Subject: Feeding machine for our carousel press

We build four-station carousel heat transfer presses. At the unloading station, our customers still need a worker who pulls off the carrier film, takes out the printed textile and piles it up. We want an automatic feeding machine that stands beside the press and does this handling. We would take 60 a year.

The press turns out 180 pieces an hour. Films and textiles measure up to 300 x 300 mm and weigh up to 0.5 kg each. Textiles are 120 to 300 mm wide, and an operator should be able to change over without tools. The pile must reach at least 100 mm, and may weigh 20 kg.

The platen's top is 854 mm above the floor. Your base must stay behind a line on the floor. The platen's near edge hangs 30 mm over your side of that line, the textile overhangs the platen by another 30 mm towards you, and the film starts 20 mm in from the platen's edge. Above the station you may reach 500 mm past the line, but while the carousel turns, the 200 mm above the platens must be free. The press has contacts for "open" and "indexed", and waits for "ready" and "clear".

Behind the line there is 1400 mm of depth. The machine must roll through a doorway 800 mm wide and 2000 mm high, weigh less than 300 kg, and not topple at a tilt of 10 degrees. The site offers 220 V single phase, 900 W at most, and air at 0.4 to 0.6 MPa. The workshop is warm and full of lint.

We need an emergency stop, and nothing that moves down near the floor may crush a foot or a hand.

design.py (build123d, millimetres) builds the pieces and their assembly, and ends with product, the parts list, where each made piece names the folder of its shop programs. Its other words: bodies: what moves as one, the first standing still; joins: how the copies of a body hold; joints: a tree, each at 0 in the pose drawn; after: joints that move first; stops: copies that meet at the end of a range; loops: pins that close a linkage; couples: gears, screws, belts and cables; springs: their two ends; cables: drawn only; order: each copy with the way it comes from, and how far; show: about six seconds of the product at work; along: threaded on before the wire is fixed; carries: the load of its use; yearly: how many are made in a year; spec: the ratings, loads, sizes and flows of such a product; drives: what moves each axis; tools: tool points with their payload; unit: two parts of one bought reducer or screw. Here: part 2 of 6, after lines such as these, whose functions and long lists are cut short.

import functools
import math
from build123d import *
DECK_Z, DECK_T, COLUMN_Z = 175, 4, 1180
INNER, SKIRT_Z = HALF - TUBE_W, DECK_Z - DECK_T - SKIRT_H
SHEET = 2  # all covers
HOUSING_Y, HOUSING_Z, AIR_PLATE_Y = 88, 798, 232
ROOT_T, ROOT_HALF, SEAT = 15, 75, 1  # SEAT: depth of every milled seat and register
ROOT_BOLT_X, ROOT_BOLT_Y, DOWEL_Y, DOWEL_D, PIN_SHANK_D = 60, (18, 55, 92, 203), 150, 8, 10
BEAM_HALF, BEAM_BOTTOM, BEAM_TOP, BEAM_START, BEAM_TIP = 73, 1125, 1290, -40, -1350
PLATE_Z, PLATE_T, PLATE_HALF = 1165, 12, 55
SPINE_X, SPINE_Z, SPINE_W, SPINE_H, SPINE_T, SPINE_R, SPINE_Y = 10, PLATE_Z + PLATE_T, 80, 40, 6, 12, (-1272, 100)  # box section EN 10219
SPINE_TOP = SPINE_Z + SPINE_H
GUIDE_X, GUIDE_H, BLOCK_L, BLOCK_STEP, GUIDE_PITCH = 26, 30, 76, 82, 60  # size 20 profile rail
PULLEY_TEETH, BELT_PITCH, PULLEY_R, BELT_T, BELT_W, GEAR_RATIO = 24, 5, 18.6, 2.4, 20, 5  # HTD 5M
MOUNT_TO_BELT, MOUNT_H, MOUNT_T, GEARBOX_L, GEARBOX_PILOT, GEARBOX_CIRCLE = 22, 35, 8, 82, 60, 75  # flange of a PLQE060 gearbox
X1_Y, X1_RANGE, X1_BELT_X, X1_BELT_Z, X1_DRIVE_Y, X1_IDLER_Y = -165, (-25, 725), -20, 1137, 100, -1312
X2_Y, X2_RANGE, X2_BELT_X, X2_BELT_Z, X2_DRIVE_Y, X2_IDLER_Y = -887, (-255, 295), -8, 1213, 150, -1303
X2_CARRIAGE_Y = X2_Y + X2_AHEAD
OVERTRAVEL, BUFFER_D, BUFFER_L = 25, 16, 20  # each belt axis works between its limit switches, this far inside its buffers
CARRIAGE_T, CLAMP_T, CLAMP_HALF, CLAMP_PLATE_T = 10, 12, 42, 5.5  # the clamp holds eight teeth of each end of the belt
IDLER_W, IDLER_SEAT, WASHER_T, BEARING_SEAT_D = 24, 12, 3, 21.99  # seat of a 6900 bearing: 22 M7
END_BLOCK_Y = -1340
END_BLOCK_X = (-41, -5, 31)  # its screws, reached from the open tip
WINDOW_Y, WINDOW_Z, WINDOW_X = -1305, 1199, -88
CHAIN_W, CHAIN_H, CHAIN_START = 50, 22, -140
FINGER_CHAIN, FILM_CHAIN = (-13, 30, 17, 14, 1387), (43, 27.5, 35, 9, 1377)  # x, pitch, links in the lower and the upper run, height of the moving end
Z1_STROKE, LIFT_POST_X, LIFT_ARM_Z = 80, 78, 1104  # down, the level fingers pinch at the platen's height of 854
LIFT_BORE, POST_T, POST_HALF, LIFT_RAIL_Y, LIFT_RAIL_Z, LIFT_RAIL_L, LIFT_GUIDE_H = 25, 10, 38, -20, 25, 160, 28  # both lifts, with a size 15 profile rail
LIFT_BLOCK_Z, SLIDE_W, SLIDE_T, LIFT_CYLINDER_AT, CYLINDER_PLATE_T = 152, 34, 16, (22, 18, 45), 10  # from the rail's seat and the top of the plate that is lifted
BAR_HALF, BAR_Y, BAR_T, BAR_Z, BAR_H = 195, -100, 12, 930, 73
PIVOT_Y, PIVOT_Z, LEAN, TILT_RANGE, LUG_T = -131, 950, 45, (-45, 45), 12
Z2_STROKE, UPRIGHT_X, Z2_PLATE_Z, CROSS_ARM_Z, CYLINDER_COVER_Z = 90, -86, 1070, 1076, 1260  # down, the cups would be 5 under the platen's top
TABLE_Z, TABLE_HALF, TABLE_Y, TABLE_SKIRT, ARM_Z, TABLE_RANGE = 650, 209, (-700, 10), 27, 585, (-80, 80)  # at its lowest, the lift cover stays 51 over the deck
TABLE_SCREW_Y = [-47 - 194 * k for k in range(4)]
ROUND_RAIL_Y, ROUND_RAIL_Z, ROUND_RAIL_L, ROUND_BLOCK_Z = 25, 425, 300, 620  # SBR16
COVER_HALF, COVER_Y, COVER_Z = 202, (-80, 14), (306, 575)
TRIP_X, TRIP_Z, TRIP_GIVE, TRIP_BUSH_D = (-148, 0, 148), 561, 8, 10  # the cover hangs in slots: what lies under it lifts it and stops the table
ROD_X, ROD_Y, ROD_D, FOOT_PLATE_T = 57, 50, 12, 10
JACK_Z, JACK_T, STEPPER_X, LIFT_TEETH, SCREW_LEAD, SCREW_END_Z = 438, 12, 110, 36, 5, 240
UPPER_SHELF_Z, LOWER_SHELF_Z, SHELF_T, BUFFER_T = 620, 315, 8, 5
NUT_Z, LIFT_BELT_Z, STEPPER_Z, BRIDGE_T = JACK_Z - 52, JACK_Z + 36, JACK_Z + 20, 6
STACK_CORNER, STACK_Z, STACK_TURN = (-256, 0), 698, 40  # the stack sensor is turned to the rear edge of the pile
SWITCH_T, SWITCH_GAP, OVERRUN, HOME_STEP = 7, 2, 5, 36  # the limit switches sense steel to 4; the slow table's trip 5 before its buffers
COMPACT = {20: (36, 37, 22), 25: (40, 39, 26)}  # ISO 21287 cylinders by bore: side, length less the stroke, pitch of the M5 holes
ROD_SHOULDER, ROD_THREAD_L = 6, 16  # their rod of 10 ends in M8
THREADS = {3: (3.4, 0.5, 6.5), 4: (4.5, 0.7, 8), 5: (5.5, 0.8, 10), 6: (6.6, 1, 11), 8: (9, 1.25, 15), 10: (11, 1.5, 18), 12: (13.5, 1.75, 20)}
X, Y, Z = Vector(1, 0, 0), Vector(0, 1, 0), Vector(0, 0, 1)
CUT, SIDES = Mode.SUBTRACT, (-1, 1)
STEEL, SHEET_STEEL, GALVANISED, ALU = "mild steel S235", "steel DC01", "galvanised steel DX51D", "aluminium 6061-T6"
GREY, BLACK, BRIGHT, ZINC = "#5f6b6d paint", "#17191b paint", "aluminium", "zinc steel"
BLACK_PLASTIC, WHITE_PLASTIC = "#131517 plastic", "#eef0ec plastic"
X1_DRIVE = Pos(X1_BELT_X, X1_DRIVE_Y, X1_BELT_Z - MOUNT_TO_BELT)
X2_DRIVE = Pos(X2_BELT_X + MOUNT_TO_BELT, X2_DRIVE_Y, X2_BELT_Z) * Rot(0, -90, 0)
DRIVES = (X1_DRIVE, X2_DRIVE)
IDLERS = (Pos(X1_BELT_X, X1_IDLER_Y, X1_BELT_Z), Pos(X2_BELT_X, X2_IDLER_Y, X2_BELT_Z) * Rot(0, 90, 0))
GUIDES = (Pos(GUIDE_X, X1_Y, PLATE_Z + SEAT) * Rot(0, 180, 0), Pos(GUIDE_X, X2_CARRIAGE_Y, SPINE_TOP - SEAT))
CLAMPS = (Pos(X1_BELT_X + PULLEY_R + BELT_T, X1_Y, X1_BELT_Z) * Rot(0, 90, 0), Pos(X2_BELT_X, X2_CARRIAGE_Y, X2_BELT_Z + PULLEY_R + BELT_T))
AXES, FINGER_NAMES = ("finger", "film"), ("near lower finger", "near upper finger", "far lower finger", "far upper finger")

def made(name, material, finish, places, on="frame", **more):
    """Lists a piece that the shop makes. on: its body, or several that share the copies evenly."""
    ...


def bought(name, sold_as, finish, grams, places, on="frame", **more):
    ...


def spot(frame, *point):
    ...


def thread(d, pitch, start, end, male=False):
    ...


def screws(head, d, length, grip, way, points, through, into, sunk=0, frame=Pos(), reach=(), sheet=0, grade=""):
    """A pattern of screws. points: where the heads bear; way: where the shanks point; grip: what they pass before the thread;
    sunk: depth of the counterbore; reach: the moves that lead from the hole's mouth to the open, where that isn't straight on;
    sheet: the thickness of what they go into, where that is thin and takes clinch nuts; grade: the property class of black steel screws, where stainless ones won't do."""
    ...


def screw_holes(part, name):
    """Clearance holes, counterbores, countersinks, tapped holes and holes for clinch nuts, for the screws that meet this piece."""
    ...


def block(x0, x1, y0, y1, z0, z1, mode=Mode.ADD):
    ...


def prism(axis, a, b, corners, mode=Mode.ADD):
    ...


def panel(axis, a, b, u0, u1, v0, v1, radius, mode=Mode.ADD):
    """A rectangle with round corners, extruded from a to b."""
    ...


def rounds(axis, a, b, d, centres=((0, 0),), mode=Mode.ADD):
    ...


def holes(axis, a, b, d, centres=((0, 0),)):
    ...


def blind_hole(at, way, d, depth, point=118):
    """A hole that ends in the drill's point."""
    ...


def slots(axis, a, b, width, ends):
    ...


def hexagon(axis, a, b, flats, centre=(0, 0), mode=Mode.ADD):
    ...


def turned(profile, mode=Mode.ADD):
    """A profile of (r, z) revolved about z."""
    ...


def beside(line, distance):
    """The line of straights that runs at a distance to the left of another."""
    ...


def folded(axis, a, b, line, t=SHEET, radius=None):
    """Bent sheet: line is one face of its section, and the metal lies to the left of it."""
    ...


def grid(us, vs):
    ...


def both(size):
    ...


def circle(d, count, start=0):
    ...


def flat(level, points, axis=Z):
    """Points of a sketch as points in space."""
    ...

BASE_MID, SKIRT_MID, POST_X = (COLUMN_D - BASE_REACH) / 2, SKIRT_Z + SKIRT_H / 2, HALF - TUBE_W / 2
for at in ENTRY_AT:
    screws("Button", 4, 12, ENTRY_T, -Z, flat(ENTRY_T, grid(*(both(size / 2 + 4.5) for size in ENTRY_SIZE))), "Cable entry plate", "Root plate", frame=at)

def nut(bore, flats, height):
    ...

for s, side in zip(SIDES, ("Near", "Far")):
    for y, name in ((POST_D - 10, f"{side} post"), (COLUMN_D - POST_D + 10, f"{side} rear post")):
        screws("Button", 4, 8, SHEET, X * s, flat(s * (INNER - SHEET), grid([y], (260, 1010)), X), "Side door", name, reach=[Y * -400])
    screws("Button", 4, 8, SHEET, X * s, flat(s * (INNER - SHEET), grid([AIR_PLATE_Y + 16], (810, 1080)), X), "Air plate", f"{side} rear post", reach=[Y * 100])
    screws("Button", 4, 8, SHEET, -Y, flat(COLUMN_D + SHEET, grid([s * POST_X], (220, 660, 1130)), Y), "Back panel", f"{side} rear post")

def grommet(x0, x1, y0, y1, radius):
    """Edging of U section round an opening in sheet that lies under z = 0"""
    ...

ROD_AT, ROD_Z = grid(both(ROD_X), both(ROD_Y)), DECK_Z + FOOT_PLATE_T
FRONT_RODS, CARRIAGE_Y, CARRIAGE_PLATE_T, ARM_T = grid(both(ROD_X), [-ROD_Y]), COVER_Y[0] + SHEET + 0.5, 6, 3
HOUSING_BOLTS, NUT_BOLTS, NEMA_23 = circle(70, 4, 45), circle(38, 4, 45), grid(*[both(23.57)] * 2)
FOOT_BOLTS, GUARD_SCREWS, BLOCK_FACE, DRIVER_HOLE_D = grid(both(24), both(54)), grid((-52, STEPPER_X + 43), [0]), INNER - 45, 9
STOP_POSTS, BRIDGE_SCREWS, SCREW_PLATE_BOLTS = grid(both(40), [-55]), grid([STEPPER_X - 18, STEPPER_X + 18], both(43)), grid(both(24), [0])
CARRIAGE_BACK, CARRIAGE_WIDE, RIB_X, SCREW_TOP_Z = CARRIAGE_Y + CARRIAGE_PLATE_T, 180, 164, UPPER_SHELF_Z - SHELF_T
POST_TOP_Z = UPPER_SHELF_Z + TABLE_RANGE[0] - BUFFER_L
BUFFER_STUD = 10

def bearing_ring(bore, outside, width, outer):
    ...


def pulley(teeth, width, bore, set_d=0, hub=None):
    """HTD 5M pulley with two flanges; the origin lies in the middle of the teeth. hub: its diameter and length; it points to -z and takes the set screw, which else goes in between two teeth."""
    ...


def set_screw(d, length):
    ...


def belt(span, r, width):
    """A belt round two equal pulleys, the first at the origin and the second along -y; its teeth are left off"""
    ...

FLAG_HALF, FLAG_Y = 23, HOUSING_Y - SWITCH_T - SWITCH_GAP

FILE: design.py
@made("Upper shelf", STEEL, GREY, Pos(0, 0, UPPER_SHELF_Z), "table")
def make_upper_shelf():
    span = TABLE_HALF - ARM_T
    with BuildPart() as part:
        prism(Z, 0, SHELF_T, [(-span, CARRIAGE_BACK), (span, CARRIAGE_BACK), (span, -20), (40, 20, 10), (-40, 20, 10), (-span, -20)])
        holes(Z, 0, SHELF_T, 22)
        holes(Z, 0, SHELF_T, 9.5, SCREW_PLATE_BOLTS)  # wide, so that the screw finds its nut's axis before they are tightened
        holes(Z, 0, SHELF_T, DRIVER_HOLE_D, FOOT_BOLTS[::2])
    return part.part


@made("Screw plate", STEEL, ZINC, Pos(0, 0, SCREW_TOP_Z), "table")
def make_screw_plate():
    with BuildPart() as part:
        panel(Z, 0, SHELF_T, -35, 35, -16, 16, 4)
        panel(Z, 0, SHELF_T, -5.15, 5.15, -6.2, 6.2, 2, CUT)
        screw_holes(part, "Screw plate")
    return part.part


@made("Lower shelf", STEEL, GREY, Pos(0, -ROD_Y, LOWER_SHELF_Z), "table")
def make_lower_shelf():
    front, half = CARRIAGE_BACK + ROD_Y, CARRIAGE_WIDE - 2
    with BuildPart() as part:
        prism(Z, 0, SHELF_T, [(-half, front), (half, front), (half, 19, 4), (-half, 19, 4)])
        holes(Z, 0, SHELF_T, ROD_D + 2, grid(both(ROD_X), [0]))
        holes(Z, 0, SHELF_T, DRIVER_HOLE_D, [(x, y + ROD_Y) for x, y in FOOT_BOLTS[::2]])
        screw_holes(part, "Lower shelf")
    return part.part


END_BLOCK_SCREWS = grid(END_BLOCK_X, [END_BLOCK_Y + 6])


@bought("Heavy washer", "heavy washer DIN 7349, 6.4 x 17 x 3", ZINC, 4.5,
        [Pos(0, 0, UPPER_SHELF_Z), *(Pos(x, y, UPPER_SHELF_Z + SHELF_T) for x, y in SCREW_PLATE_BOLTS), *(Pos(x, y, PLATE_Z - WASHER_T) for x, y in END_BLOCK_SCREWS)], ("table", "frame"))
def make_heavy_washer():
    with BuildPart() as part:
        rounds(Z, 0, WASHER_T, 17)
        holes(Z, 0, WASHER_T, 6.4)
    return part.part


@made("Table top", STEEL, GREY, Pos(0, 0, TABLE_Z), "table")
def make_table_top():
    (front, back), half, bend = TABLE_Y, TABLE_HALF + SHEET, 2 * SHEET
    with BuildPart() as part:
        folded(Y, front + bend, 0, [(half, -TABLE_SKIRT), (half, 0), (-half, 0), (-half, -TABLE_SKIRT)])
        folded(X, bend - half, half - bend, [(back, 0), (front, 0), (front, -TABLE_SKIRT)])
        block(-half, half, front, front + SHEET, -TABLE_SKIRT, -bend - 0.5)  # the front skirt closes the corners
        screw_holes(part, "Table top")
    return part.part


@made("Lift cover", SHEET_STEEL, GREY, Pos(0, COVER_Y[0], COVER_Z[0]), "trip guard")
def make_lift_cover():
    depth, height = COVER_Y[1] - COVER_Y[0], COVER_Z[1] - COVER_Z[0]
    with BuildPart() as part:
        folded(Z, 0, height, [(-COVER_HALF, depth), (-COVER_HALF, 0), (COVER_HALF, 0), (COVER_HALF, depth)])
        fillet(part.edges().filter_by(Axis.X).group_by(Axis.Y)[-1].group_by(Axis.Z)[0], 15)
        screw_holes(part, "Lift cover")
    return part.part


TRIP_NECK = CARRIAGE_BACK + 0.5 - COVER_Y[0] - SHEET


@made("Trip bush", "free-cutting steel 11SMnPb30", "blackened steel", [Pos(x, COVER_Y[0] + SHEET, TRIP_Z) * Rot(-90, 0, 0) for x in TRIP_X], "trip guard")
def make_trip_bush():  # slides in the carriage's slot; the middle one's flange is the trip switch's target
    r = TRIP_BUSH_D / 2
    with BuildPart() as part:
        turned([(0, 0), (r - 0.4, 0), (r, 0.4), (r, TRIP_NECK), (10, TRIP_NECK), (10, TRIP_NECK + 5.5), (9.5, TRIP_NECK + 6), (0, TRIP_NECK + 6)])
        screw_holes(part, "Trip bush")
    return part.part


TRIP_SWITCH = Pos(0, CARRIAGE_BACK, TRIP_Z - 11.5)


@bought("Trip switch", "inductive safety switch 12 x 26 x 40, senses steel to 4, two OSSD outputs, 24 V", "#e0b81e plastic", 40, TRIP_SWITCH, "table")
def make_trip_switch():  # loses its target when the cover is lifted by 2.5
    with BuildPart() as part:
        panel(Y, 0, 12, -13, 13, -40, 0, 2)
        screw_holes(part, "Trip switch")
    return part.part


STACK_FLANGE = Pos(*STACK_CORNER, STACK_Z) * Rot(0, 0, -STACK_TURN)  # x: the way the sensor looks
STACK_AT = STACK_FLANGE * Pos(27, -SHEET - 6.5, 0) * Rot(0, 90, 0)


@made("Stack sensor bracket", SHEET_STEEL, GREY, Pos(0, 0, STACK_Z))
def make_stack_sensor_bracket():
    with BuildPart() as part:
        folded(Z, -22, 22, [tuple(spot(STACK_FLANGE, 46, 0, 0))[:2], STACK_CORNER, (-POST_X - 12, 0)])
        screw_holes(part, "Stack sensor bracket")
    return part.part


@bought("Stack sensor", "laser distance switch 13 x 25 x 35, class 1, range 300 also on black, set to 250, 24 V NPN", BLACK_PLASTIC, 25, STACK_AT)
def make_stack_sensor():  # the side of the narrowest pile lies 214 from its face
    with BuildPart() as part:
        panel(Z, -3, 22, -17.5, 17.5, -6.5, 6.5, 1.5)
        rounds(Z, -16, -3, 4)  # sleeve of its cable
        screw_holes(part, "Stack sensor")
    return part.part


TAG_AT = Pos(-271, -23, 674)


@bought("Cable tag", "cable flag 42 x 15", "#e8d51a plastic", 0.6, TAG_AT * Rot(0, 0, -30))
def make_cable_tag():
    with BuildPart() as part:
        prism(Y, -0.3, 0.3, [(0, 7.5), (40, -12, 1.5), (35, -25, 1.5), (0, -7.5)])
        rounds(Z, -7.5, 7.5, 4.2)
        holes(Z, -8, 8, 3)
    return part.part


TIES = [Pos(-97.5, 175, 904), Pos(55.5, -131, 997.5) * Rot(0, 80, 0), Pos(35, -968, 1008.5) * Rot(0, 0, -7) * Rot(0, 72, 0)]


@bought("Cable tie", "cable tie 100 x 2.5", WHITE_PLASTIC, 0.3, TIES, ("frame", "finger head", "film carriage"), material="PA66")
def make_cable_tie():  # round the finger motor's cables and the looms of both heads
    with BuildPart() as part:
        rounds(Z, -1.25, 1.25, 15.5)
        block(7, 11, -2.2, 2.2, -2.2, 2.2)
        holes(Z, -3, 3, 13.5)
    return part.part


screws("Countersunk", 6, 20, FOOT_PLATE_T, Z, flat(DECK_Z, ROD_AT), "Foot plate", "Lift rod")
screws("Cap", 6, 25, JACK_T, -Z, flat(JACK_Z + JACK_T, ROD_AT), "Jack plate", "Lift rod", reach=[Z * 45, Y * 300])
screws("Washer", 6, 25, FOOT_PLATE_T + DECK_T, -Z, flat(ROD_Z, FOOT_BOLTS), ["Foot plate", "Deck"], "Jack pad", reach=[Y * -1000])
screws("Cap", 5, 20, 9, -Z, flat(JACK_Z + JACK_T + 9, HOUSING_BOLTS), ["Bearing ring", "Bearing housing"], "Jack plate")
screws("Cap", 5, 16, 10, Z, flat(NUT_Z - 10, NUT_BOLTS), "Ball nut", "Nut hub")
screws("Cap", 4, 10, 5, Z, flat(STEPPER_Z - 5, [(STEPPER_X + u, v) for u, v in NEMA_23]), "Stepper stator", "Motor bridge")
screws("Washer", 5, 25, JACK_T, Z, flat(JACK_Z, BRIDGE_SCREWS), "Jack plate", "Motor bridge")
screws("Cap", 6, 25, JACK_T, Z, flat(JACK_Z, STOP_POSTS), "Jack plate", "Stop post")
screws("Button", 4, 12, 4, -Z, flat(JACK_Z + JACK_T + 4, GUARD_SCREWS), "Belt guard", "Jack plate")
screws("Cap", 6, 16, WASHER_T + 0.5, -Z, [(0, 0, UPPER_SHELF_Z + WASHER_T)], "Heavy washer", "Ball screw")
screws("Cap", 6, 20, WASHER_T + SHELF_T, -Z, flat(UPPER_SHELF_Z + SHELF_T + WASHER_T, SCREW_PLATE_BOLTS), ["Heavy washer", "Upper shelf"], "Screw plate")
screws("Cap", 3, 12, 6.5, -Y, flat(6.5, grid(both(8), [-24]), Y), "Trip switch", "Lift carriage", sunk=5.5, frame=TRIP_SWITCH)
for x, y in FRONT_RODS:
    screws("Cap", 4, 12, 6, -Z, flat(LOWER_SHELF_Z + SHELF_T + 6, [(x + u, y + v) for u, v in circle(32, 4, 45)]), "Ball bushing", "Lower shelf", reach=[Z * 30, Y * 200])
for s, side in zip(SIDES, ("Near", "Far")):
    screws("Cap", 5, 10, 5, X * s, flat(s * (INNER - 5), grid((ROUND_RAIL_Y - 15, ROUND_RAIL_Y + 15), (ROUND_RAIL_Z + 75, ROUND_RAIL_Z + 225)), X), "Round rail", f"{side} post", reach=[X * (-s * 40), Y * -200])
    for u in both(16):
        flag = ["Switch flag"] if s < 0 < u else []
        face = TABLE_HALF - ARM_T - SHEET * len(flag)
        screws("Washer" if flag else "Cap", 5, 16 if flag else 10, BLOCK_FACE - face, X * s, flat(s * face, grid([ROUND_RAIL_Y + u], (ROUND_BLOCK_Z - 15, ROUND_BLOCK_Z + 15)), X),
               [*flag, f"{side} table arm", "Block shim"], "Round rail block", reach=[Y * 12, X * (-s * 10), Z * 100, Y * -900])
    screws("Button", 5, 8, SHEET, X * -s, flat(s * (TABLE_HALF + SHEET), grid(TABLE_SCREW_Y, [TABLE_Z - 15]), X), "Table top", f"{side} table arm", sheet=ARM_T)
screws("Button", 5, 12, SHEET, Y, flat(COVER_Y[0], grid(TRIP_X, [TRIP_Z]), Y), "Lift cover", "Trip bush")
screws("Button", 5, 8, SHEET, Y, flat(-SHEET, grid([-POST_X], (STACK_Z - 15, STACK_Z + 15)), Y), "Stack sensor bracket", "Near post")
screws("Button", 3, 6, SHEET, -Y, flat(6.5 + SHEET, grid(both(12.5), [9.5]), Y), "Stack sensor bracket", "Stack sensor", frame=STACK_AT)


# ======================================================================= Beam and its two belt axes

IDLER_PLATE_Z = X1_BELT_Z - IDLER_W / 2 - 3 - IDLER_SEAT
IDLER_SCREW_Y, COVER_SCREW_Y = (-1250, -1274), (-92, -131, -1306, -1326)
TAKE_UP, TONGUE_X, TONGUE_W, TONGUE_Y, END_JACK = 6, -7.5, 7, (-1284, -1254), (-16, SPINE_Z + 5)  # the belts' jack screws; x, z of the film belt's
CARRIAGE_HALF = BLOCK_STEP + BLOCK_L / 2
GUIDE_ENDS = [(-high - CARRIAGE_HALF, -low + CARRIAGE_HALF) for low, high in (X1_RANGE, X2_RANGE)]
BLOCK_HOLES, CARRIAGE_END = grid(both(16), both(18)), CARRIAGE_HALF + 4


def rail_seat(k, level):
    """A flat seat from this level on, whose near wall is the rail's datum edge."""
    y = (X1_Y, X2_CARRIAGE_Y)[k]
    panel(Z, level, level + SEAT, GUIDE_X - 10, GUIDE_X + 11, y + GUIDE_ENDS[k][0] - 8, y + GUIDE_ENDS[k][1] + 8, 6.5, CUT)


@made("Beam plate", STEEL, "#a9adad paint", Pos(0, 0, PLATE_Z))
def make_beam_plate():  # steel like the spine and the rails, so that the beam doesn't curl in the press's warmth
    ear = BEAM_HALF - SHEET
    side = [(ear, BEAM_TIP + 5, 3), (ear, -1255, 3), (PLATE_HALF, -1239, 10), (PLATE_HALF, -160, 10), (ear, -144, 3), (ear, -34, 10), (ROOT_HALF, -28, 3), (ROOT_HALF, 218, 5)]
    with BuildPart() as part:
        prism(Z, 0, PLATE_T, side + [(-u, *rest) for u, *rest in side[::-1]])
        holes(Z, 0, PLATE_T, DOWEL_D, grid(both(ROOT_BOLT_X), [DOWEL_Y]))
        slots(Z, 0, PLATE_T, 8.5, [((x, y + 2), (x, BEAM_TIP)) for x, y in END_BLOCK_SCREWS])  # the end block is jacked off the spine to tension the film belt
        rail_seat(0, 0)
        screw_holes(part, "Beam plate")
    return part.part


DOWELS = [Pos(s * ROOT_BOLT_X, DOWEL_Y, PLATE_Z - 10) for s in SIDES]


@bought("Root dowel", "ISO2338 8x20", "steel", 0, DOWELS[0])
def make_root_dowel():
    return dowel(DOWEL_D, 20)


@bought("Diamond pin", "small-head diamond locating pin 8, shank 10 p6 x 10", "steel", 8, DOWELS[1])
def make_diamond_pin():  # only clocks the beam, whose plate covers its shoulder
    with BuildPart() as part:
        add(dowel(DOWEL_D, 20))
        rounds(Z, 0.6, 10, PIN_SHANK_D + 0.02)
        for s in SIDES:
            prism(Z, 10, 20, [(s * 1, -4), (s * 2.8, 0), (s * 1, 4), (s * 5, 4), (s * 5, -4)], CUT)
    return part.part


def dowel(d, length):
    with BuildPart() as part:
        Cylinder(d / 2, length, align=(Align.CENTER, Align.CENTER, Align.MIN))
        chamfer(part.edges().filter_by(GeomType.CIRCLE), 0.6)
    return part.part


@made("Spine", STEEL, BLACK, Pos(0, 0, SPINE_Z + SPINE_H / 2))
def make_spine():  # the film belt returns through it
    with BuildPart() as part:
        for inset, mode in ((0, Mode.ADD), (SPINE_T, CUT)):
            w, h = SPINE_W / 2 - inset, SPINE_H / 2 - inset
            panel(Y, *SPINE_Y, SPINE_X - w, SPINE_X + w, -h, h, SPINE_R - inset, mode)
        rail_seat(1, SPINE_H / 2 - SEAT)
        screw_holes(part, "Spine")
    return part.part


def guide_profile(play):
    side = [(10 + play, 0), (10 + play, 6 + play), (7.5 + play, 8), (7.5 + play, 11), (10 + play, 13 - play), (10 + play, 17.5 + play)]
    return side + [(-u, v) for u, v in side[::-1]]


def guide_rail(name, ends):
    with BuildPart() as part:
        prism(Y, *ends, guide_profile(0))
        screw_holes(part, name)
    return part.part


@bought("Finger rail", "profile rail HGR20 x 990", "steel", 2190, GUIDES[0])
def make_finger_rail():
    return guide_rail("Finger rail", GUIDE_ENDS[0])


@bought("Film rail", "profile rail HGR20 x 790", "steel", 1750, GUIDES[1])
def make_film_rail():
    return guide_rail("Film rail", GUIDE_ENDS[1])


CARRIAGES = [f"{a} carriage" for a in AXES]


@bought("Rail block", "profile rail block HGH20CA, size 20, with wipers", "steel", 300, [g * Pos(0, s * BLOCK_STEP, 0) for g in GUIDES for s in SIDES], CARRIAGES)
def make_rail_block():
    with BuildPart() as part:
        block(-22, 22, -25, 25, 4.6, GUIDE_H)
        block(-21, 21, -BLOCK_L / 2, BLOCK_L / 2, 4.6, GUIDE_H - 1)  # end caps
        prism(Y, -BLOCK_L, BLOCK_L, guide_profile(0.05), CUT)
        screw_holes(part, "Rail block")
    return part.part


STOP_X, STOP_T, STOP_H, BUFFER_H = 22, 16, 46, 36
STOPS = [Pos(STOP_X - GUIDE_X, 0, 0) * g * Pos(0, y, SEAT) * Rot(0, 0, turn) for g, (low, high) in zip(GUIDES, (X1_RANGE, X2_RANGE))
         for y, turn in ((-high - CARRIAGE_END - BUFFER_L, 180), (-low + CARRIAGE_END + BUFFER_L, 0))]


@made("Stop block", ALU, BRIGHT, STOPS, threads=[thread(6, 1, (0, 0, BUFFER_H), (0, STOP_T, BUFFER_H))])
def make_stop_block():
    with BuildPart() as part:
        block(-17, 17, 0, STOP_T, 0, STOP_H)
        holes(Y, 0, STOP_T, 6, [(0, BUFFER_H)])
        screw_holes(part, "Stop block")
    return part.part


DROP_X, DROP_T, DROP_HALF, HEAD_BUFFER_Z, HEADS_APART = 57, 12, 40, 1131, 458  # the heads' buffer is met when the finger travel is this far ahead of the film travel
BUFFERS = [*(at * Pos(0, 0, BUFFER_H) * Rot(90, 0, 0) for at in STOPS), *(Pos(x, y, POST_TOP_Z) for x, y in STOP_POSTS), Pos(DROP_X + DROP_T / 2, X2_CARRIAGE_Y + DROP_HALF, HEAD_BUFFER_Z) * Rot(-90, 0, 0)]


@bought("Stop buffer", "polyurethane buffer 16 x 20 with stud M6 x 10", "#d9b24a plastic", 9, BUFFERS, ("frame",) * 6 + ("film carriage",), material="polyurethane rubber",
        threads=[thread(6, 1, (0, 0, 0), (0, 0, -BUFFER_STUD), male=True)])
def make_stop_buffer():  # at the ends of the belt axes, under the table and between the heads
    with BuildPart() as part:
        turned([(0, -BUFFER_STUD), (2.5, -BUFFER_STUD), (3, 0.5 - BUFFER_STUD), (3, 0), (BUFFER_D / 2, 0), (BUFFER_D / 2, BUFFER_L, 1.5), (0, BUFFER_L)])
    return part.part


def switch_places(ends, step):
    """The two limits, then home: a step inside the second."""
    return (*ends, ends[1] + math.copysign(step, ends[0] - ends[1]))


SWITCHES = [  # along the path of each belt clamp and behind the table's flag; the heads go home away from each other, and the table at its top
    *(Pos(GUIDE_X - 31, y, z) * Rot(0, turn, 0) for (low, high), y0, z, turn, way in ((X1_RANGE, X1_Y, PLATE_Z, 180, 1), (X2_RANGE, X2_CARRIAGE_Y, SPINE_TOP, 0, -1))
      for y in switch_places((y0 - high - CLAMP_HALF + OVERTRAVEL, y0 - low + CLAMP_HALF - OVERTRAVEL)[::way], HOME_STEP)),
    *(Pos(-TABLE_HALF - 7, HOUSING_Y, ROUND_BLOCK_Z + z) * Rot(90, 0, 90) for z in switch_places((TABLE_RANGE[0] - FLAG_HALF + OVERRUN, TABLE_RANGE[1] + FLAG_HALF - OVERRUN), HOME_STEP))]


@bought("Limit switch", "flat inductive home and limit switch GX-F12A, 24 V NPN", "#d9762b plastic", 15, SWITCHES)
def make_limit_switch():
    with BuildPart() as part:
        panel(Z, 0, SWITCH_T, -6, 6, -14, 14, 1)
        screw_holes(part, "Limit switch")
    return part.part


for k, at in enumerate(SWITCHES):
    screws("Cap", 3, 8, 3.5, -Z, [(0, 5, 3.5)], "Limit switch", ("Beam plate", "Spine", "Inner housing")[k // 3], sunk=3.5, frame=at, sheet=SHEET * (k > 5))


MOUNT_SCREWS, FILM_MOUNT_SCREWS, FILM_MOUNT_FOOT = grid(both(40), both(25)), grid(both(40), (15, 29)), SPINE_Z + 9 - X2_BELT_Z


@made("Motor mount", ALU, BLACK, X1_DRIVE)
def make_motor_mount():  # screwed on from below, so that the drive comes off with the beam in place
    with BuildPart() as part:
        block(-46, 46, -40, 40, 0, MOUNT_H)
        prism(Z, MOUNT_T, MOUNT_H, [(-31, -40), (31, -40), (31, 31, 7), (-31, 31, 7)], CUT)
        holes(Z, 0, MOUNT_T, GEARBOX_PILOT + 0.1)
        screw_holes(part, "Motor mount")
    return part.part


@made("Film motor mount", ALU, BLACK, X2_DRIVE)
def make_film_motor_mount():  # stands on the beam plate, screwed on from above
    floor = SPINE_Z - X2_BELT_Z
    with BuildPart() as part:
        prism(Z, 0, MOUNT_T, [(floor, -47), (FILM_MOUNT_FOOT, -47), (36, -36, 4), (36, 36, 4), (FILM_MOUNT_FOOT, 47), (floor, 47)])
        for s in SIDES:
            block(floor, FILM_MOUNT_FOOT, s * 33, s * 47, MOUNT_T, MOUNT_H)
        holes(Z, 0, MOUNT_T, GEARBOX_PILOT + 0.1)
        screw_holes(part, "Film motor mount")
    return part.part


GEARBOX, SERVO = "planetary gearbox PLQE060, 5:1, 40 N m, 900 N radial, square flange 70, keyed shaft 16 x 28", "servo motor 60 frame, 200 W, 220 V, 0.64 N m, 1.9 N m peak, 3000 rpm, with 17-bit encoder"
PULLEY_BODIES, ROTOR_BODIES, IDLER_BODIES = ([f"{a} {what}" for a in AXES] for what in ("pulley", "rotor", "idler"))
COLLAR_SCREW = (11, 12 - GEARBOX_L)
MOTORS, PULLEYS = [d * Pos(0, 0, -GEARBOX_L) for d in DRIVES], [d * Pos(0, 0, MOUNT_TO_BELT) * Rot(0, 0, -90) for d in DRIVES]


@bought("Gearbox housing", GEARBOX, "#24262a paint", 800, DRIVES)
def make_gearbox_housing():
    with BuildPart() as part:
        rounds(Z, 0, 3, GEARBOX_PILOT)
        panel(Z, -10, 0, -35, 35, -35, 35, 5)
        turned([(0, -10), (29, -10), (29, -22), (30, -22), (30, -38), (29, -38), (29, -52), (0, -52)])
        panel(Z, -GEARBOX_L, -52, -30, 30, -30, 30, 4)
        turned([(0, 3), (8.05, 3), (8.05, -20), (22, -20), (22, -42), (13, -42), (13, 20 - GEARBOX_L), (18, 20 - GEARBOX_L), (18, 4 - GEARBOX_L), (25.05, 4 - GEARBOX_L), (25.05, -GEARBOX_L), (0, -GEARBOX_L)], CUT)
        holes(Y, -30, 0, 9, [COLLAR_SCREW])  # for the key
        screw_holes(part, "Gearbox housing")
    return part.part


@bought("Gearbox output shaft", GEARBOX, "steel", 250, DRIVES, PULLEY_BODIES)
def make_gearbox_output_shaft():
    with BuildPart() as part:
        turned([(0, -41.9), (21.5, -41.9), (21.5, -20.1), (8, -20.1), (8, 31.5), (7.5, 32), (0, 32)])
        block(-2.5, 2.5, -10, -7, 8, 28)  # key DIN 6885, 5 x 5 x 20
    return part.part


@bought("Gearbox sun coupling", GEARBOX, "steel", 80, DRIVES, ROTOR_BODIES)
def make_gearbox_sun_coupling():
    with BuildPart() as part:
        turned([(0, -42.5), (12.5, -42.5), (12.5, 18 - GEARBOX_L), (16, 18 - GEARBOX_L), (16, 6 - GEARBOX_L), (7, 6 - GEARBOX_L), (7, 31 - GEARBOX_L), (0, 31 - GEARBOX_L)])
        block(0, 17, -0.75, 0.75, -GEARBOX_L, 28 - GEARBOX_L, CUT)  # the slit collar grips the motor shaft
        holes(Y, -16, -5, 8, [COLLAR_SCREW])
        holes(Y, -5, 0, 4.5, [COLLAR_SCREW])
        screw_holes(part, "Gearbox sun coupling")
    return part.part


@bought("Servo stator", SERVO, BLACK, 750, MOTORS)
def make_servo_stator():  # 60 flange, pilot 50, bolt circle 70
    with BuildPart() as part:
        panel(Z, -78, 0, -30, 30, -30, 30, 4)
        holes(Z, -78, -7, 15, grid(*[both(26)] * 2))  # the corner screws are reached along the body
        rounds(Z, 0, 3, 50)
        turned([(0, -78), (27, -78), (27, -100, 4), (0, -100)])  # encoder
        block(-10, 10, 29, 42, -62, -40)  # power plug
        block(-9, 9, 25, 40, -97, -81)  # encoder plug
        turned([(0, 3), (7.05, 3), (7.05, -18), (16, -18), (16, -62), (7.05, -62), (7.05, -92), (0, -92)], CUT)
        screw_holes(part, "Servo stator")
    return part.part


@bought("Servo rotor", SERVO, "steel", 250, MOTORS, ROTOR_BODIES)
def make_servo_rotor():
    with BuildPart() as part:
        rounds(Z, -90, 30, 14)
        rounds(Z, -61.9, -18.1, 31)
    return part.part


@bought("Drive pulley", "pulley HTD 5M, 24 teeth, 20 wide, bore 16 with keyway, without hub", BRIGHT, 55, PULLEYS, PULLEY_BODIES,
        threads=[thread(5, 0.8, (10.3, 0, 0), (16.5, 0, 0))])
def make_drive_pulley():
    with BuildPart() as part:
        add(pulley(PULLEY_TEETH, BELT_W, 16, 5))
        block(0, 10.3, -2.52, 2.52, -40, 40, CUT)
    return part.part


@bought("Set screw M5x6", "ISO4026 M5x6", "blackened steel", 0, [p * Pos(16, 0, 0) * Rot(0, 90, 0) for p in PULLEYS], PULLEY_BODIES)
def make_set_screw_m5x6():
    return set_screw(5, 6)


@bought("Finger belt", "open toothed belt HTD 5M, 20 wide, steel cord, 2945 long", "black rubber", 240, X1_DRIVE * Pos(0, 0, MOUNT_TO_BELT), material="rubber")
def make_finger_belt():  # both long belts are open lengths whose ends meet in the clamp; drawn endless
    return belt(X1_DRIVE_Y - X1_IDLER_Y, PULLEY_R, BELT_W)


@bought("Film belt", "open toothed belt HTD 5M, 20 wide, steel cord, 3025 long", "#8e4038 plastic", 245, X2_DRIVE * Pos(0, 0, MOUNT_TO_BELT), material="rubber")
def make_film_belt():
    return belt(X2_DRIVE_Y - X2_IDLER_Y, PULLEY_R, BELT_W)


@bought("Idler", "toothed idler pulley HTD 5M, 24 teeth, 20 wide, bored for two 6900", BRIGHT, 45, IDLERS, IDLER_BODIES, material="aluminium")
def make_idler():
    w = IDLER_W / 2
    with BuildPart() as part:
        add(pulley(PULLEY_TEETH, IDLER_W - 3, 19))
        for s in SIDES:
            holes(Z, s * (w - 6), s * w, BEARING_SEAT_D)
    return part.part


@made("Idler axle", "steel C45", "blackened steel", IDLERS)
def make_idler_axle():
    w, r = IDLER_W / 2, 4.995  # 10 g6
    low, high = -w - 3 - IDLER_SEAT + 0.5, w - 0.5
    with BuildPart() as part:
        turned([(0, low), (r - 0.4, low), (r, low + 0.4), (r, -w - 3), (6.8, -w - 3), (6.8, -w), (r, -w), (r, high - 0.4), (r - 0.4, high), (0, high)])
        screw_holes(part, "Idler axle")
    return part.part

@made("Idler spacer", "free-cutting steel 11SMnPb30", "blackened steel", IDLERS)
def make_idler_spacer():
    with BuildPart() as part:
        rounds(Z, 6 - IDLER_W / 2, IDLER_W / 2 - 6, 13.5)
        holes(Z, -IDLER_W, IDLER_W, 10.2)
    return part.part


END_WASHER_Z = (IDLER_W / 2, -IDLER_W / 2 - 3 - IDLER_SEAT - WASHER_T)


@made("End washer", "free-cutting steel 11SMnPb30", "blackened steel", [i * Pos(0, 0, z) for i in IDLERS for z in END_WASHER_Z])
def make_end_washer():
    with BuildPart() as part:
        rounds(Z, 0, WASHER_T, 13.5)
        holes(Z, 0, WASHER_T, THREADS[6][0])
    return part.part


LUG_X, LUG_SEAT = BAR_HALF - LUG_T, 9
SMALL_BEARINGS = [*(i * Pos(0, 0, z) for i in IDLERS for z in (-IDLER_W / 2, IDLER_W / 2 - 6)), *(Pos(s * (BAR_HALF - LUG_SEAT), PIVOT_Y, PIVOT_Z) * Rot(0, s * 90, 0) for s in SIDES)]


@bought("Bearing outer ring", "BEARING 6900", "steel", 0, SMALL_BEARINGS, (*IDLER_BODIES, "finger head"))
def make_bearing_outer_ring():
    return bearing_ring(10, 22, 6, True)


@bought("Bearing inner ring", "BEARING 6900", "steel", 0, SMALL_BEARINGS, ("frame", "frame", "swing bar"))
def make_bearing_inner_ring():
    return bearing_ring(10, 22, 6, False)


IDLER_FRONT, JACK_SCREW_L = X1_IDLER_Y - 24, 70
TONGUE_SLOT = [y - X1_IDLER_Y + s * TAKE_UP for y, s in zip(TONGUE_Y, SIDES)]
JACK_HOLE, JACK_THREAD = (TONGUE_X - X1_BELT_X, IDLER_SEAT / 2), (TONGUE_SLOT[0] - 16, TONGUE_SLOT[0] - 3)


@made("Idler plate", ALU, BRIGHT, Pos(X1_BELT_X, X1_IDLER_Y, IDLER_PLATE_Z), threads=[thread(5, 0.8, *((JACK_HOLE[0], y, JACK_HOLE[1]) for y in JACK_THREAD))])
def make_idler_plate():  # its jack screw pushes on the idler block's tongue, and draws it forward to tension the finger belt
    front = IDLER_FRONT - X1_IDLER_Y
    with BuildPart() as part:
        panel(Z, 0, IDLER_SEAT, -22, 22, front, 78, 3)
        holes(Z, 0, IDLER_SEAT, 10)
        slots(Z, 0, IDLER_SEAT, 9, [((0, y - X1_IDLER_Y - TAKE_UP), (0, y - X1_IDLER_Y + TAKE_UP)) for y in IDLER_SCREW_Y])
        slots(Z, 0, IDLER_SEAT, TONGUE_W + 0.2, [[(JACK_HOLE[0], y) for y in TONGUE_SLOT]])
        blind_hole((JACK_HOLE[0], front, JACK_HOLE[1]), Y, THREADS[5][0], JACK_THREAD[0] - front)
        holes(Y, JACK_THREAD[0], TONGUE_SLOT[0], 5, [JACK_HOLE])
    return part.part


@made("Idler block", ALU, BRIGHT, Pos(X1_BELT_X, TONGUE_Y[0], IDLER_PLATE_Z + IDLER_SEAT))
def make_idler_block():  # stands between the two runs of the belt
    side = JACK_HOLE[0] + TONGUE_W / 2
    with BuildPart() as part:
        block(-14, side, 0, IDLER_SCREW_Y[0] + 10 - TONGUE_Y[0], 0, PLATE_Z - IDLER_PLATE_Z - IDLER_SEAT)
        block(side - TONGUE_W, side, 0, TONGUE_Y[1] - TONGUE_Y[0], 1 - IDLER_SEAT, 0)
        screw_holes(part, "Idler block")
    return part.part


FINGER_JACK = Pos(TONGUE_X, 0, IDLER_PLATE_Z + IDLER_SEAT / 2) * Rot(90, 0, 0)


@bought("Jack screw", "fully threaded socket cap screw M5x70", "stainless steel", 11, FINGER_JACK * Pos(0, 0, JACK_SCREW_L - TONGUE_Y[0]), threads=[thread(5, 0.8, (0, 0, 0), (0, 0, -JACK_SCREW_L), male=True)])
def make_jack_screw():
    return make_screw("Cap", 5, JACK_SCREW_L)


@bought("Jack nut", "ISO4032 M5", ZINC, 0, FINGER_JACK * Pos(0, 0, -IDLER_FRONT))
def make_jack_nut():
    return nut(5, 8, 4.7)


END_BLOCK_AT, END_BLOCK_STEP = Vector(X2_BELT_X - IDLER_W / 2 - 3, END_BLOCK_Y, SPINE_Z), 44
END_JACK_HOLE = (END_JACK[0] - END_BLOCK_AT.X, END_JACK[1] - SPINE_Z)


@made("End block", ALU, "#e4e4e0 paint", Pos(END_BLOCK_AT), threads=[thread(5, 0.8, *((END_JACK_HOLE[0], y, END_JACK_HOLE[1]) for y in (0, 12)))])
def make_end_block():
    with BuildPart() as part:
        prism(Y, 0, 12, [(-27, 0, 2), (66, 0, 2), (66, END_BLOCK_STEP, 2), (8, END_BLOCK_STEP, 6.5), (8, 72, 2), (-27, 72, 2)])
        block(-IDLER_SEAT, 0, 12, 58, 0, 72)
        holes(X, -IDLER_SEAT, 0, 10, [(X2_IDLER_Y - END_BLOCK_Y, X2_BELT_Z - SPINE_Z)])
        holes(Y, 0, 12, 5, [END_JACK_HOLE])
        screw_holes(part, "End block")
    return part.part


@bought("End jack screw", "flat-point set screw M5x70", "stainless steel", 9, Pos(END_JACK[0], SPINE_Y[0] - JACK_SCREW_L, END_JACK[1]) * Rot(90, 0, 0),
        threads=[thread(5, 0.8, (0, 0, 0), (0, 0, -JACK_SCREW_L), male=True)])
def make_end_jack_screw():  # pushes on the spine's end, and draws the end block forward to tension the film belt
    return set_screw(5, JACK_SCREW_L)


@bought("End block nut", "ISO4032 M6", ZINC, 0, Pos(*END_BLOCK_SCREWS[2], PLATE_Z - WASHER_T - 5.2))
def make_end_block_nut():
    return nut(6, 10, 5.2)


CLAMP_FIXINGS = grid([6], (-22, 0, 22))
CLAMP_SCREWS = [grid(both(14.5), (-far, -near, near, far)) for near, far in ((15, 36), (7, 28))]  # from the clamp's side on the finger carriage, from the block's on the film carriage


@made("Belt block", ALU, BRIGHT, CLAMPS, CARRIAGES)
def make_belt_block():
    with BuildPart() as part:
        block(-19, 19, -CLAMP_HALF, CLAMP_HALF, 0, CLAMP_T)
        screw_holes(part, "Belt block")
    return part.part


@bought("Belt clamp", "toothed steel clamp plate for HTD 5M, 20 wide, 84 long", ZINC, 150, [c * Pos(0, 0, -BELT_T) for c in CLAMPS], CARRIAGES)
def make_belt_clamp():  # also the target of the axis's three switches
    with BuildPart() as part:
        block(-19, 19, -CLAMP_HALF, CLAMP_HALF, -CLAMP_PLATE_T, BELT_T)
        block(-BELT_W / 2 - 0.5, BELT_W / 2 + 0.5, -CLAMP_HALF, CLAMP_HALF, 0, BELT_T, CUT)
        slots(X, -BELT_W / 2 - 0.5, BELT_W / 2 + 0.5, 3, [((y, -0.5), (y, 0)) for k in range(16) for y in [(k - 7.5) * BELT_PITCH]])
        screw_holes(part, "Belt clamp")
    return part.part


@made("Window block", ALU, GREY, Pos(-BEAM_HALF + 3, -1287, SPINE_Z))
def make_window_block():
    with BuildPart() as part:
        block(0, 18, -25, 25, 0, 75)
        screw_holes(part, "Window block")
    return part.part


@made("Window plate", ALU, GREY, Pos(WINDOW_X, WINDOW_Y, WINDOW_Z))
def make_window_plate():
    with BuildPart() as part:
        panel(X, 0, 10, -43, 43, 0, 155, 3)
        panel(X, 10, -WINDOW_X - BEAM_HALF + 3, -7, 43, 0, 52, 3)  # pad that reaches through the cover
        panel(X, 0, 10, -24, 24, 61, 136, 4.5, CUT)
        holes(X, 0, 10, 5, grid(both(35), (68, 83, 106, 132, 147)))
        screw_holes(part, "Window plate")
    return part.part


BEAM_WAY = (-36, 60, CHAIN_START + 22, CHAIN_START + 62, 8)
BEAM_LOW, BEAM_LIP, LAP_Z, LAP_SCREW_Y = BEAM_BOTTOM - BEAM_TOP, 14, -16, (-70, -375, -680, -985, -1290)  # from the cover's top; the far wall laps over a flange


def beam_lip(s):
    """The lip at the tip of a side wall, with its holes for an end cap."""
    folded(Z, BEAM_LOW, -6, [(s * BEAM_HALF, BEAM_TIP + 20), (s * BEAM_HALF, BEAM_TIP), (s * (BEAM_HALF - BEAM_LIP), BEAM_TIP)][::-s])
    holes(Y, BEAM_TIP, BEAM_TIP + SHEET, 3, grid([s * (BEAM_HALF - 9.5)], (-50, -140)))


def mitre(s, *corners):
    """Trims the lips at an upper corner of the tip; corners: in from the side, down from the top."""
    prism(Y, BEAM_TIP, BEAM_TIP + SHEET, [(s * (BEAM_HALF - u), -v) for u, v in corners], CUT)


@made("Beam cover", SHEET_STEEL, GREY, Pos(0, 0, BEAM_TOP))
def make_beam_cover():
    h, tip = BEAM_HALF, BEAM_TIP
    with BuildPart() as part:
        folded(Y, tip + 2 * SHEET, BEAM_START, [(h - SHEET, LAP_Z - 8), (h - SHEET, 0), (-h, 0), (-h, BEAM_LOW)])
        beam_lip(-1)
        folded(X, 6 - h, h - 6 - SHEET / 2, [(tip + 20, 0), (tip, 0), (tip, -BEAM_LIP)])
        mitre(-1, (4, 5), (5, 4), (BEAM_LIP + 2, BEAM_LIP + 1), (BEAM_LIP + 1, BEAM_LIP + 2))
        mitre(1, (5, 4), (5, BEAM_LIP + 1), (BEAM_LIP + 2, BEAM_LIP + 1))
        holes(Y, tip, tip + SHEET, 3, grid(both(45), [-9.5]))
        panel(X, -h, SHEET - h, -1318, -1231, WINDOW_Z - BEAM_TOP - 5, WINDOW_Z - BEAM_TOP + 55, 3, CUT)
        panel(Z, -SHEET, 0, *BEAM_WAY, CUT)  # cables rise to the chains
        screw_holes(part, "Beam cover")
    return part.part


@bought("Beam grommet", "rubber grommet strip for 2 mm sheet, 258 long", "black rubber", 6, Pos(0, 0, BEAM_TOP), material="rubber")
def make_beam_grommet():
    return grommet(*BEAM_WAY)


@made("Beam far wall", SHEET_STEEL, GREY, Pos(0, 0, BEAM_TOP))
def make_beam_far_wall():  # unscrews and slides off toward the tip, which opens the film axis for greasing
    low = BEAM_LOW
    with BuildPart() as part:
        prism(X, BEAM_HALF - SHEET, BEAM_HALF, [(BEAM_TIP + 20, low), (-1130, low), (-1110, low + 20), (BEAM_START, low + 20), (BEAM_START, -1), (BEAM_TIP + 2 * SHEET, -1), (BEAM_TIP + 2 * SHEET, -6),
                                                (BEAM_TIP + 20, -6)])  # the finger carriage and the heads' buffer pass under it
        beam_lip(1)
        mitre(1, (4, 5), (BEAM_LIP + 1, 5), (BEAM_LIP + 1, BEAM_LIP + 2))
        screw_holes(part, "Beam far wall")
    return part.part


def chain_pins(pitch, lower, upper, end_z):
    """The pins of a cable chain as (y, z) from its fixed end: the lower run, a loop of five links, and the upper run that sags to its bracket."""
    pins, way = [(-k * pitch, CHAIN_H / 2) for k in range(lower + 1)], 180
    for _ in range(5):
        way -= 30
        pins.append((pins[-1][0] + pitch * math.cos(math.radians(way)), pins[-1][1] + pitch * math.sin(math.radians(way))))
    y, z = pins[-1]
    drop = (z - (end_z - BEAM_TOP + CHAIN_H / 2)) / (upper - 1)
    pins += [(y + k * math.sqrt(pitch ** 2 - drop ** 2), z - k * drop) for k in range(1, upper)]
    return pins + [(pins[-1][0] + pitch, pins[-1][1])]


@functools.cache
def cable_chain(pitch, *run):
    pins, w, h = chain_pins(pitch, *run), CHAIN_W / 2, CHAIN_H / 2
    links = [Pos(0, *p) * Rot(math.degrees(math.atan2(q[1] - p[1], q[0] - p[0])), 0, 0) for p, q in zip(pins, pins[1:])]
    with BuildPart() as part:
        prism(X, -w, w, beside(pins, h) + beside(pins, -h)[::-1])
        prism(X, 4 - w, w - 4, beside(pins, h - 2) + beside(pins, 2 - h)[::-1], CUT)
        with Locations(*[link * Pos(0, pitch - 9, 0) for link in links[1:-1]]):
            Box(CHAIN_W - 8, 7, CHAIN_H + 2, mode=CUT)  # gaps between the cross bars
        with Locations(*[link * Pos(s * w, 10, 0) for link in links[1:] for s in SIDES]):
            Box(2, 1.5, CHAIN_H + 2, mode=CUT)  # seams of the side plates
        with Locations(*[link * Pos(s * w, 0, 0) * Rot(0, 90, 0) for link in links[1:] for s in SIDES]):
            Cylinder(2.5, 3, mode=CUT)  # pins
        for y, z in ((pins[0][0] - 12, pins[0][1]), (pins[-1][0] - 12, pins[-1][1])):
            block(4 - w, w - 4, y - 12, y + 12, z, z + CHAIN_H, CUT)  # the end links are open above their screws
    return part.part


def chain_part(name, sizes, moving):
    with BuildPart() as part:
        add(cable_chain(*sizes[1:]))
        split(bisect_by=Plane.XY.offset(CHAIN_H + 0.1 * moving), keep=Keep.TOP if moving else Keep.BOTTOM)
        screw_holes(part, name)
    return part.part


# Each chain bends to half the height of its moving end or less, 97 and 87; the loops stand a little wider, and the upper runs sag to their brackets
CHAINS = "cable chain 18 x 42, R48, 36 links, end brackets with tie combs", "cable chain 18 x 42, R38, 49 links, end brackets with tie combs"
CHAIN_AT = [Pos(c[0], CHAIN_START, BEAM_TOP) for c in (FINGER_CHAIN, FILM_CHAIN)]


@bought("Finger chain lower run", CHAINS[0], BLACK_PLASTIC, 250, CHAIN_AT[0], material="PA6")
def make_finger_chain_lower_run():
    return chain_part("Finger chain lower run", FINGER_CHAIN, False)


@bought("Finger chain upper run", CHAINS[0], BLACK_PLASTIC, 270, CHAIN_AT[0], "finger carriage", material="PA6")
def make_finger_chain_upper_run():
    return chain_part("Finger chain upper run", FINGER_CHAIN, True)


@bought("Film chain lower run", CHAINS[1], BLACK_PLASTIC, 500, CHAIN_AT[1], material="PA6")
def make_film_chain_lower_run():
    return chain_part("Film chain lower run", FILM_CHAIN, False)


@bought("Film chain upper run", CHAINS[1], BLACK_PLASTIC, 200, CHAIN_AT[1], "film carriage", material="PA6")
def make_film_chain_upper_run():
    return chain_part("Film chain upper run", FILM_CHAIN, True)


CHAIN_END_Y = [CHAIN_START + chain_pins(*c[1:])[-1][0] for c in (FINGER_CHAIN, FILM_CHAIN)]
for (x, *_, z), y, axis in zip((FINGER_CHAIN, FILM_CHAIN), CHAIN_END_Y, ("Finger", "Film")):
    screws("Button", 4, 8, 2, -Z, flat(BEAM_TOP + 2, grid((x - 15, x + 15), [CHAIN_START - 12])), f"{axis} chain lower run", "Beam cover", sheet=SHEET)
    screws("Button", 4, 8, 2, -Z, flat(z + 2, grid((x - 15, x + 15), [y - 12])), f"{axis} chain upper run", f"{axis} chain bracket")

screws("Cap", 10, 25, PLATE_T, -Z, flat(SPINE_Z, grid(both(ROOT_BOLT_X), ROOT_BOLT_Y)), "Beam plate", "Root plate")
screws("Countersunk", 6, 20, PLATE_T, Z, flat(PLATE_Z, grid((-10, 6), (85, 40, -10, -200, -450, -700, -1010, -1225))), "Beam plate", "Spine")
for guide, (low, high), rail, under in zip(GUIDES, GUIDE_ENDS, ("Finger rail", "Film rail"), ("Beam plate", "Spine")):
    count = int((high - low) // GUIDE_PITCH + ((high - low) % GUIDE_PITCH > 0))
    screws("Cap", 5, 16, 9, -Z, [(0, (low + high) / 2 + (k - (count - 1) / 2) * GUIDE_PITCH, 9) for k in range(count)], rail, under, sunk=8.5, frame=guide)
for k, at in enumerate(STOPS):
    screws("Cap", 6, 50, STOP_H - 6.5, -Z, flat(STOP_H - 6.5, grid(both(9.5), [STOP_T / 2])), "Stop block", ("Beam plate", "Spine")[k // 2], sunk=6.5, frame=at)
for guide, clamp, plate in zip(GUIDES, CLAMPS, ("Finger carriage", "Film carriage")):
    screws("Cap", 5, 16, CARRIAGE_T, -Z, [(u, v + s * BLOCK_STEP, GUIDE_H + CARRIAGE_T) for s in SIDES for u, v in BLOCK_HOLES], plate, "Rail block", frame=guide)
    screws("Cap", 4, 16, 7.5, Z, flat(4.5, CLAMP_FIXINGS), "Belt block", plate, sunk=4.5, frame=clamp)
screws("Button", 4, 16, CLAMP_PLATE_T + BELT_T, Z, flat(-CLAMP_PLATE_T - BELT_T, CLAMP_SCREWS[0]), "Belt clamp", "Belt block", frame=CLAMPS[0])
screws("Cap", 4, 30, CLAMP_T + CARRIAGE_T, -Z, flat(CLAMP_T + CARRIAGE_T, CLAMP_SCREWS[1]), ["Film carriage", "Belt block"], "Belt clamp", frame=CLAMPS[1])
for drive, mount, motor, idler in zip(DRIVES, ("Motor mount", "Film motor mount"), MOTORS, IDLERS):
    for u, v in circle(GEARBOX_CIRCLE, 4, 45):
        screws("Cap", 5, 16, 8.5, Z, [(u, v, -8.5)], "Gearbox housing", mount, sunk=1.5, frame=drive, reach=[Y * math.copysign(100, v)])
    screws("Cap", 5, 16, 7, Z, flat(-7, circle(70, 4, 45)), "Servo stator", "Gearbox housing", frame=motor)
    screws("Cap", 4, 12, 5.75, Y, flat(-5, [COLLAR_SCREW], Y), "Servo rotor", "Gearbox sun coupling", sunk=25, frame=drive)
    screws("Cap", 6, 16, WASHER_T + 0.5, -Z, [(0, 0, END_WASHER_Z[0] + WASHER_T)], "End washer", "Idler axle", frame=idler)
    screws("Cap", 6, 16, WASHER_T + 0.5, Z, [(0, 0, END_WASHER_Z[1])], "End washer", "Idler axle", frame=idler)
screws("Cap", 5, 40, MOUNT_H - 5.5, Z, flat(5.5, MOUNT_SCREWS), "Motor mount", "Root plate", sunk=5.5, frame=X1_DRIVE)
screws("Button", 6, 20, 9, -X, flat(FILM_MOUNT_FOOT, FILM_MOUNT_SCREWS, X), "Film motor mount", "Beam plate", frame=X2_DRIVE)
screws("Washer", 8, 65, PLATE_Z - IDLER_PLATE_Z, Z, flat(IDLER_PLATE_Z, grid([X1_BELT_X], IDLER_SCREW_Y)), ["Idler plate", "Idler block"], "Beam plate")
screws("Cap", 6, 25, WASHER_T + PLATE_T, Z, flat(PLATE_Z - WASHER_T, END_BLOCK_SCREWS[:2]), ["Heavy washer", "Beam plate"], "End block")
screws("Cap", 6, 70, END_BLOCK_STEP + PLATE_T + WASHER_T, -Z, flat(SPINE_Z + END_BLOCK_STEP, END_BLOCK_SCREWS[2:]), ["End block", "Beam plate", "Heavy washer"], "End block nut")
screws("Button", 4, 8, SHEET, -X, flat(BEAM_HALF, grid(LAP_SCREW_Y, [BEAM_TOP + LAP_Z]), X), "Beam far wall", "Beam cover", sheet=SHEET)
screws("Cap", 6, 25, PLATE_T, Z, flat(PLATE_Z, grid([-61], (-1270, -1292))), "Beam plate", "Window block")
screws("Cap", 5, 20, 12.5, X, flat(WINDOW_X + 5.5, grid((-1271, -1303), (WINDOW_Z + 9, WINDOW_Z + 44)), X), "Window plate", "Window block", sunk=5.5)
for s in SIDES:
    screws("Button", 5, 10, SHEET, X * -s, flat(s * BEAM_HALF, grid(COVER_SCREW_Y, [PLATE_Z + PLATE_T / 2]), X), "Beam cover" if s < 0 else "Beam far wall", "Beam plate")


# ======================================================================= Air cylinders and the two lifts

ROD_THREAD = [thread(8, 1.25, (0, 0, -ROD_SHOULDER), (0, 0, -ROD_SHOULDER - ROD_THREAD_L), male=True)]
END_CAP, LOCK_NUT_H = 12, 4


def cylinder_name(bore, stroke, more=""):
    return f"compact air cylinder ISO 21287, {bore} bore x {stroke} stroke, male rod M8, with reed switches, flow controls{more}"


def cylinder_length(bore, stroke):
    return COMPACT[bore][1] + stroke


def cylinder_holes(bore):
    return grid(*[both(COMPACT[bore][2] / 2)] * 2)


def cylinder_body(name, bore, stroke):
    """The origin lies in the middle of the face that the rod leaves, along -z."""
    half, length = COMPACT[bore][0] / 2, cylinder_length(bore, stroke)
    with BuildPart() as part:
        panel(Z, 0, length, -half, half, -half, half, 4)
        holes(Z, 0, END_CAP, 10.1)
        holes(Z, END_CAP, length - END_CAP, bore)
        with PolarLocations(half, 4):
            Box(6, 4, 2 * length, mode=CUT)  # grooves for the reed switches
        screw_holes(part, name)
    return part.part


def cylinder_rod(bore, stroke):
    """Piston and rod, which have their body's origin when they are drawn in."""
    top, tip = cylinder_length(bore, stroke) - END_CAP, -ROD_SHOULDER - ROD_THREAD_L
    with BuildPart() as part:
        turned([(0, tip), (3.3, tip), (4, tip + 0.7), (4, -ROD_SHOULDER), (5, -ROD_SHOULDER), (5, END_CAP + stroke), (bore / 2 - 0.05, END_CAP + stroke), (bore / 2 - 0.05, top), (0, top)])
    return part.part


# Each lift is a rail that carries the head's moments, and a cylinder that only pushes, through a floating joint
LIFT_ARM_T, LIFT_STROKES, HEADS = 12, (Z1_STROKE, Z2_STROKE), [f"{a} head" for a in AXES]
LIFTS = (Pos(LIFT_POST_X + POST_T - SEAT, X1_Y, LIFT_ARM_Z + LIFT_ARM_T), Pos(UPRIGHT_X + SEAT, X2_Y, Z2_PLATE_Z) * Rot(0, 0, 180))
LIFT_CYLINDERS = [at * Pos(*LIFT_CYLINDER_AT) for at in LIFTS]
CYLINDER_TOPS = [LIFT_CYLINDER_AT[2] + cylinder_length(LIFT_BORE, stroke) for stroke in LIFT_STROKES]
Z1_CYLINDER = cylinder_name(LIFT_BORE, Z1_STROKE, ", pilot check valves and self-adjusting air cushions 0.8 J")
Z2_CYLINDER = cylinder_name(LIFT_BORE, Z2_STROKE, " and pilot check valves")
SLIDE_X, JOINT_STUD = LIFT_GUIDE_H + SLIDE_T / 2, 9


@bought("Finger lift cylinder", Z1_CYLINDER, BRIGHT, 330, LIFT_CYLINDERS[0], "finger carriage")
def make_finger_lift_cylinder():
    return cylinder_body("Finger lift cylinder", LIFT_BORE, Z1_STROKE)


@bought("Finger lift rod", Z1_CYLINDER, "steel", 90, LIFT_CYLINDERS[0], "finger head", threads=ROD_THREAD)
def make_finger_lift_rod():
    return cylinder_rod(LIFT_BORE, Z1_STROKE)


@bought("Film lift cylinder", Z2_CYLINDER, BRIGHT, 355, LIFT_CYLINDERS[1], "film carriage")
def make_film_lift_cylinder():
    return cylinder_body("Film lift cylinder", LIFT_BORE, Z2_STROKE)


@bought("Film lift rod", Z2_CYLINDER, "steel", 96, LIFT_CYLINDERS[1], "film head", threads=ROD_THREAD)
def make_film_lift_rod():
    return cylinder_rod(LIFT_BORE, Z2_STROKE)


JOINT_H = LIFT_CYLINDER_AT[2] - ROD_SHOULDER - LOCK_NUT_H


@bought("Floating joint", "floating joint M8 for an air cylinder, 0.5 of side play", "steel", 50, [at * Pos(*LIFT_CYLINDER_AT[:2], 0) for at in LIFTS], HEADS,
        threads=[thread(8, 1.25, (0, 0, 0), (0, 0, -JOINT_STUD), male=True), thread(8, 1.25, (0, 0, JOINT_H), (0, 0, JOINT_H - 14))])
def make_floating_joint():
    with BuildPart() as part:
        turned([(0, -JOINT_STUD), (3.3, -JOINT_STUD), (4, 0.7 - JOINT_STUD), (4, 0), (0, 0)])
        hexagon(Z, 0, 5, 13)
        turned([(0, 5), (10, 5), (10, 22), (7, 25), (0, 25)])
        hexagon(Z, 25, JOINT_H, 13)
        holes(Z, JOINT_H - 14, JOINT_H, 8)
    return part.part


@made("Cylinder plate", ALU, BRIGHT, [at * Pos(0, LIFT_CYLINDER_AT[1], top) for at, top in zip(LIFTS, CYLINDER_TOPS)], CARRIAGES)
def make_cylinder_plate():
    half = COMPACT[LIFT_BORE][0] / 2
    with BuildPart() as part:
        block(0, LIFT_CYLINDER_AT[0] + half, -half, half, 0, CYLINDER_PLATE_T)
        screw_holes(part, "Cylinder plate")
    return part.part


def lift_profile(play):
    side = [(0, 7.5 + play), (5 + play, 7.5 + play), (7, 5.5 + play), (9.5, 5.5 + play), (11.5 - play, 7.5 + play), (15 + play, 7.5 + play)]
    return side + [(u, -v) for u, v in side[::-1]]


@bought("Lift rail", f"profile rail HGR15 x {LIFT_RAIL_L}", "steel", 232, [at * Pos(0, LIFT_RAIL_Y, LIFT_RAIL_Z) for at in LIFTS], CARRIAGES)
def make_lift_rail():
    with BuildPart() as part:
        prism(Z, 0, LIFT_RAIL_L, lift_profile(0))
        screw_holes(part, "Lift rail")
    return part.part


@bought("Lift rail block", "profile rail block HGH15CA, size 15, with wipers", "steel", 180, [at * Pos(0, LIFT_RAIL_Y, LIFT_BLOCK_Z) for at in LIFTS], HEADS)
def make_lift_rail_block():
    with BuildPart() as part:
        block(4.3, LIFT_GUIDE_H, -SLIDE_W / 2, SLIDE_W / 2, -19.7, 19.7)
        block(4.3, LIFT_GUIDE_H - 1, 0.5 - SLIDE_W / 2, SLIDE_W / 2 - 0.5, -30.7, 30.7)  # end caps
        prism(Z, -31, 31, lift_profile(0.05), CUT)
        screw_holes(part, "Lift rail block")
    return part.part


@made("Lift slide", ALU, BRIGHT, [at * Pos(SLIDE_X, LIFT_RAIL_Y, 0) for at in LIFTS], HEADS)
def make_lift_slide():
    with BuildPart() as part:
        block(-SLIDE_T / 2, SLIDE_T / 2, -SLIDE_W / 2, SLIDE_W / 2, -SEAT, LIFT_BLOCK_Z + 20)
        screw_holes(part, "Lift slide")
    return part.part
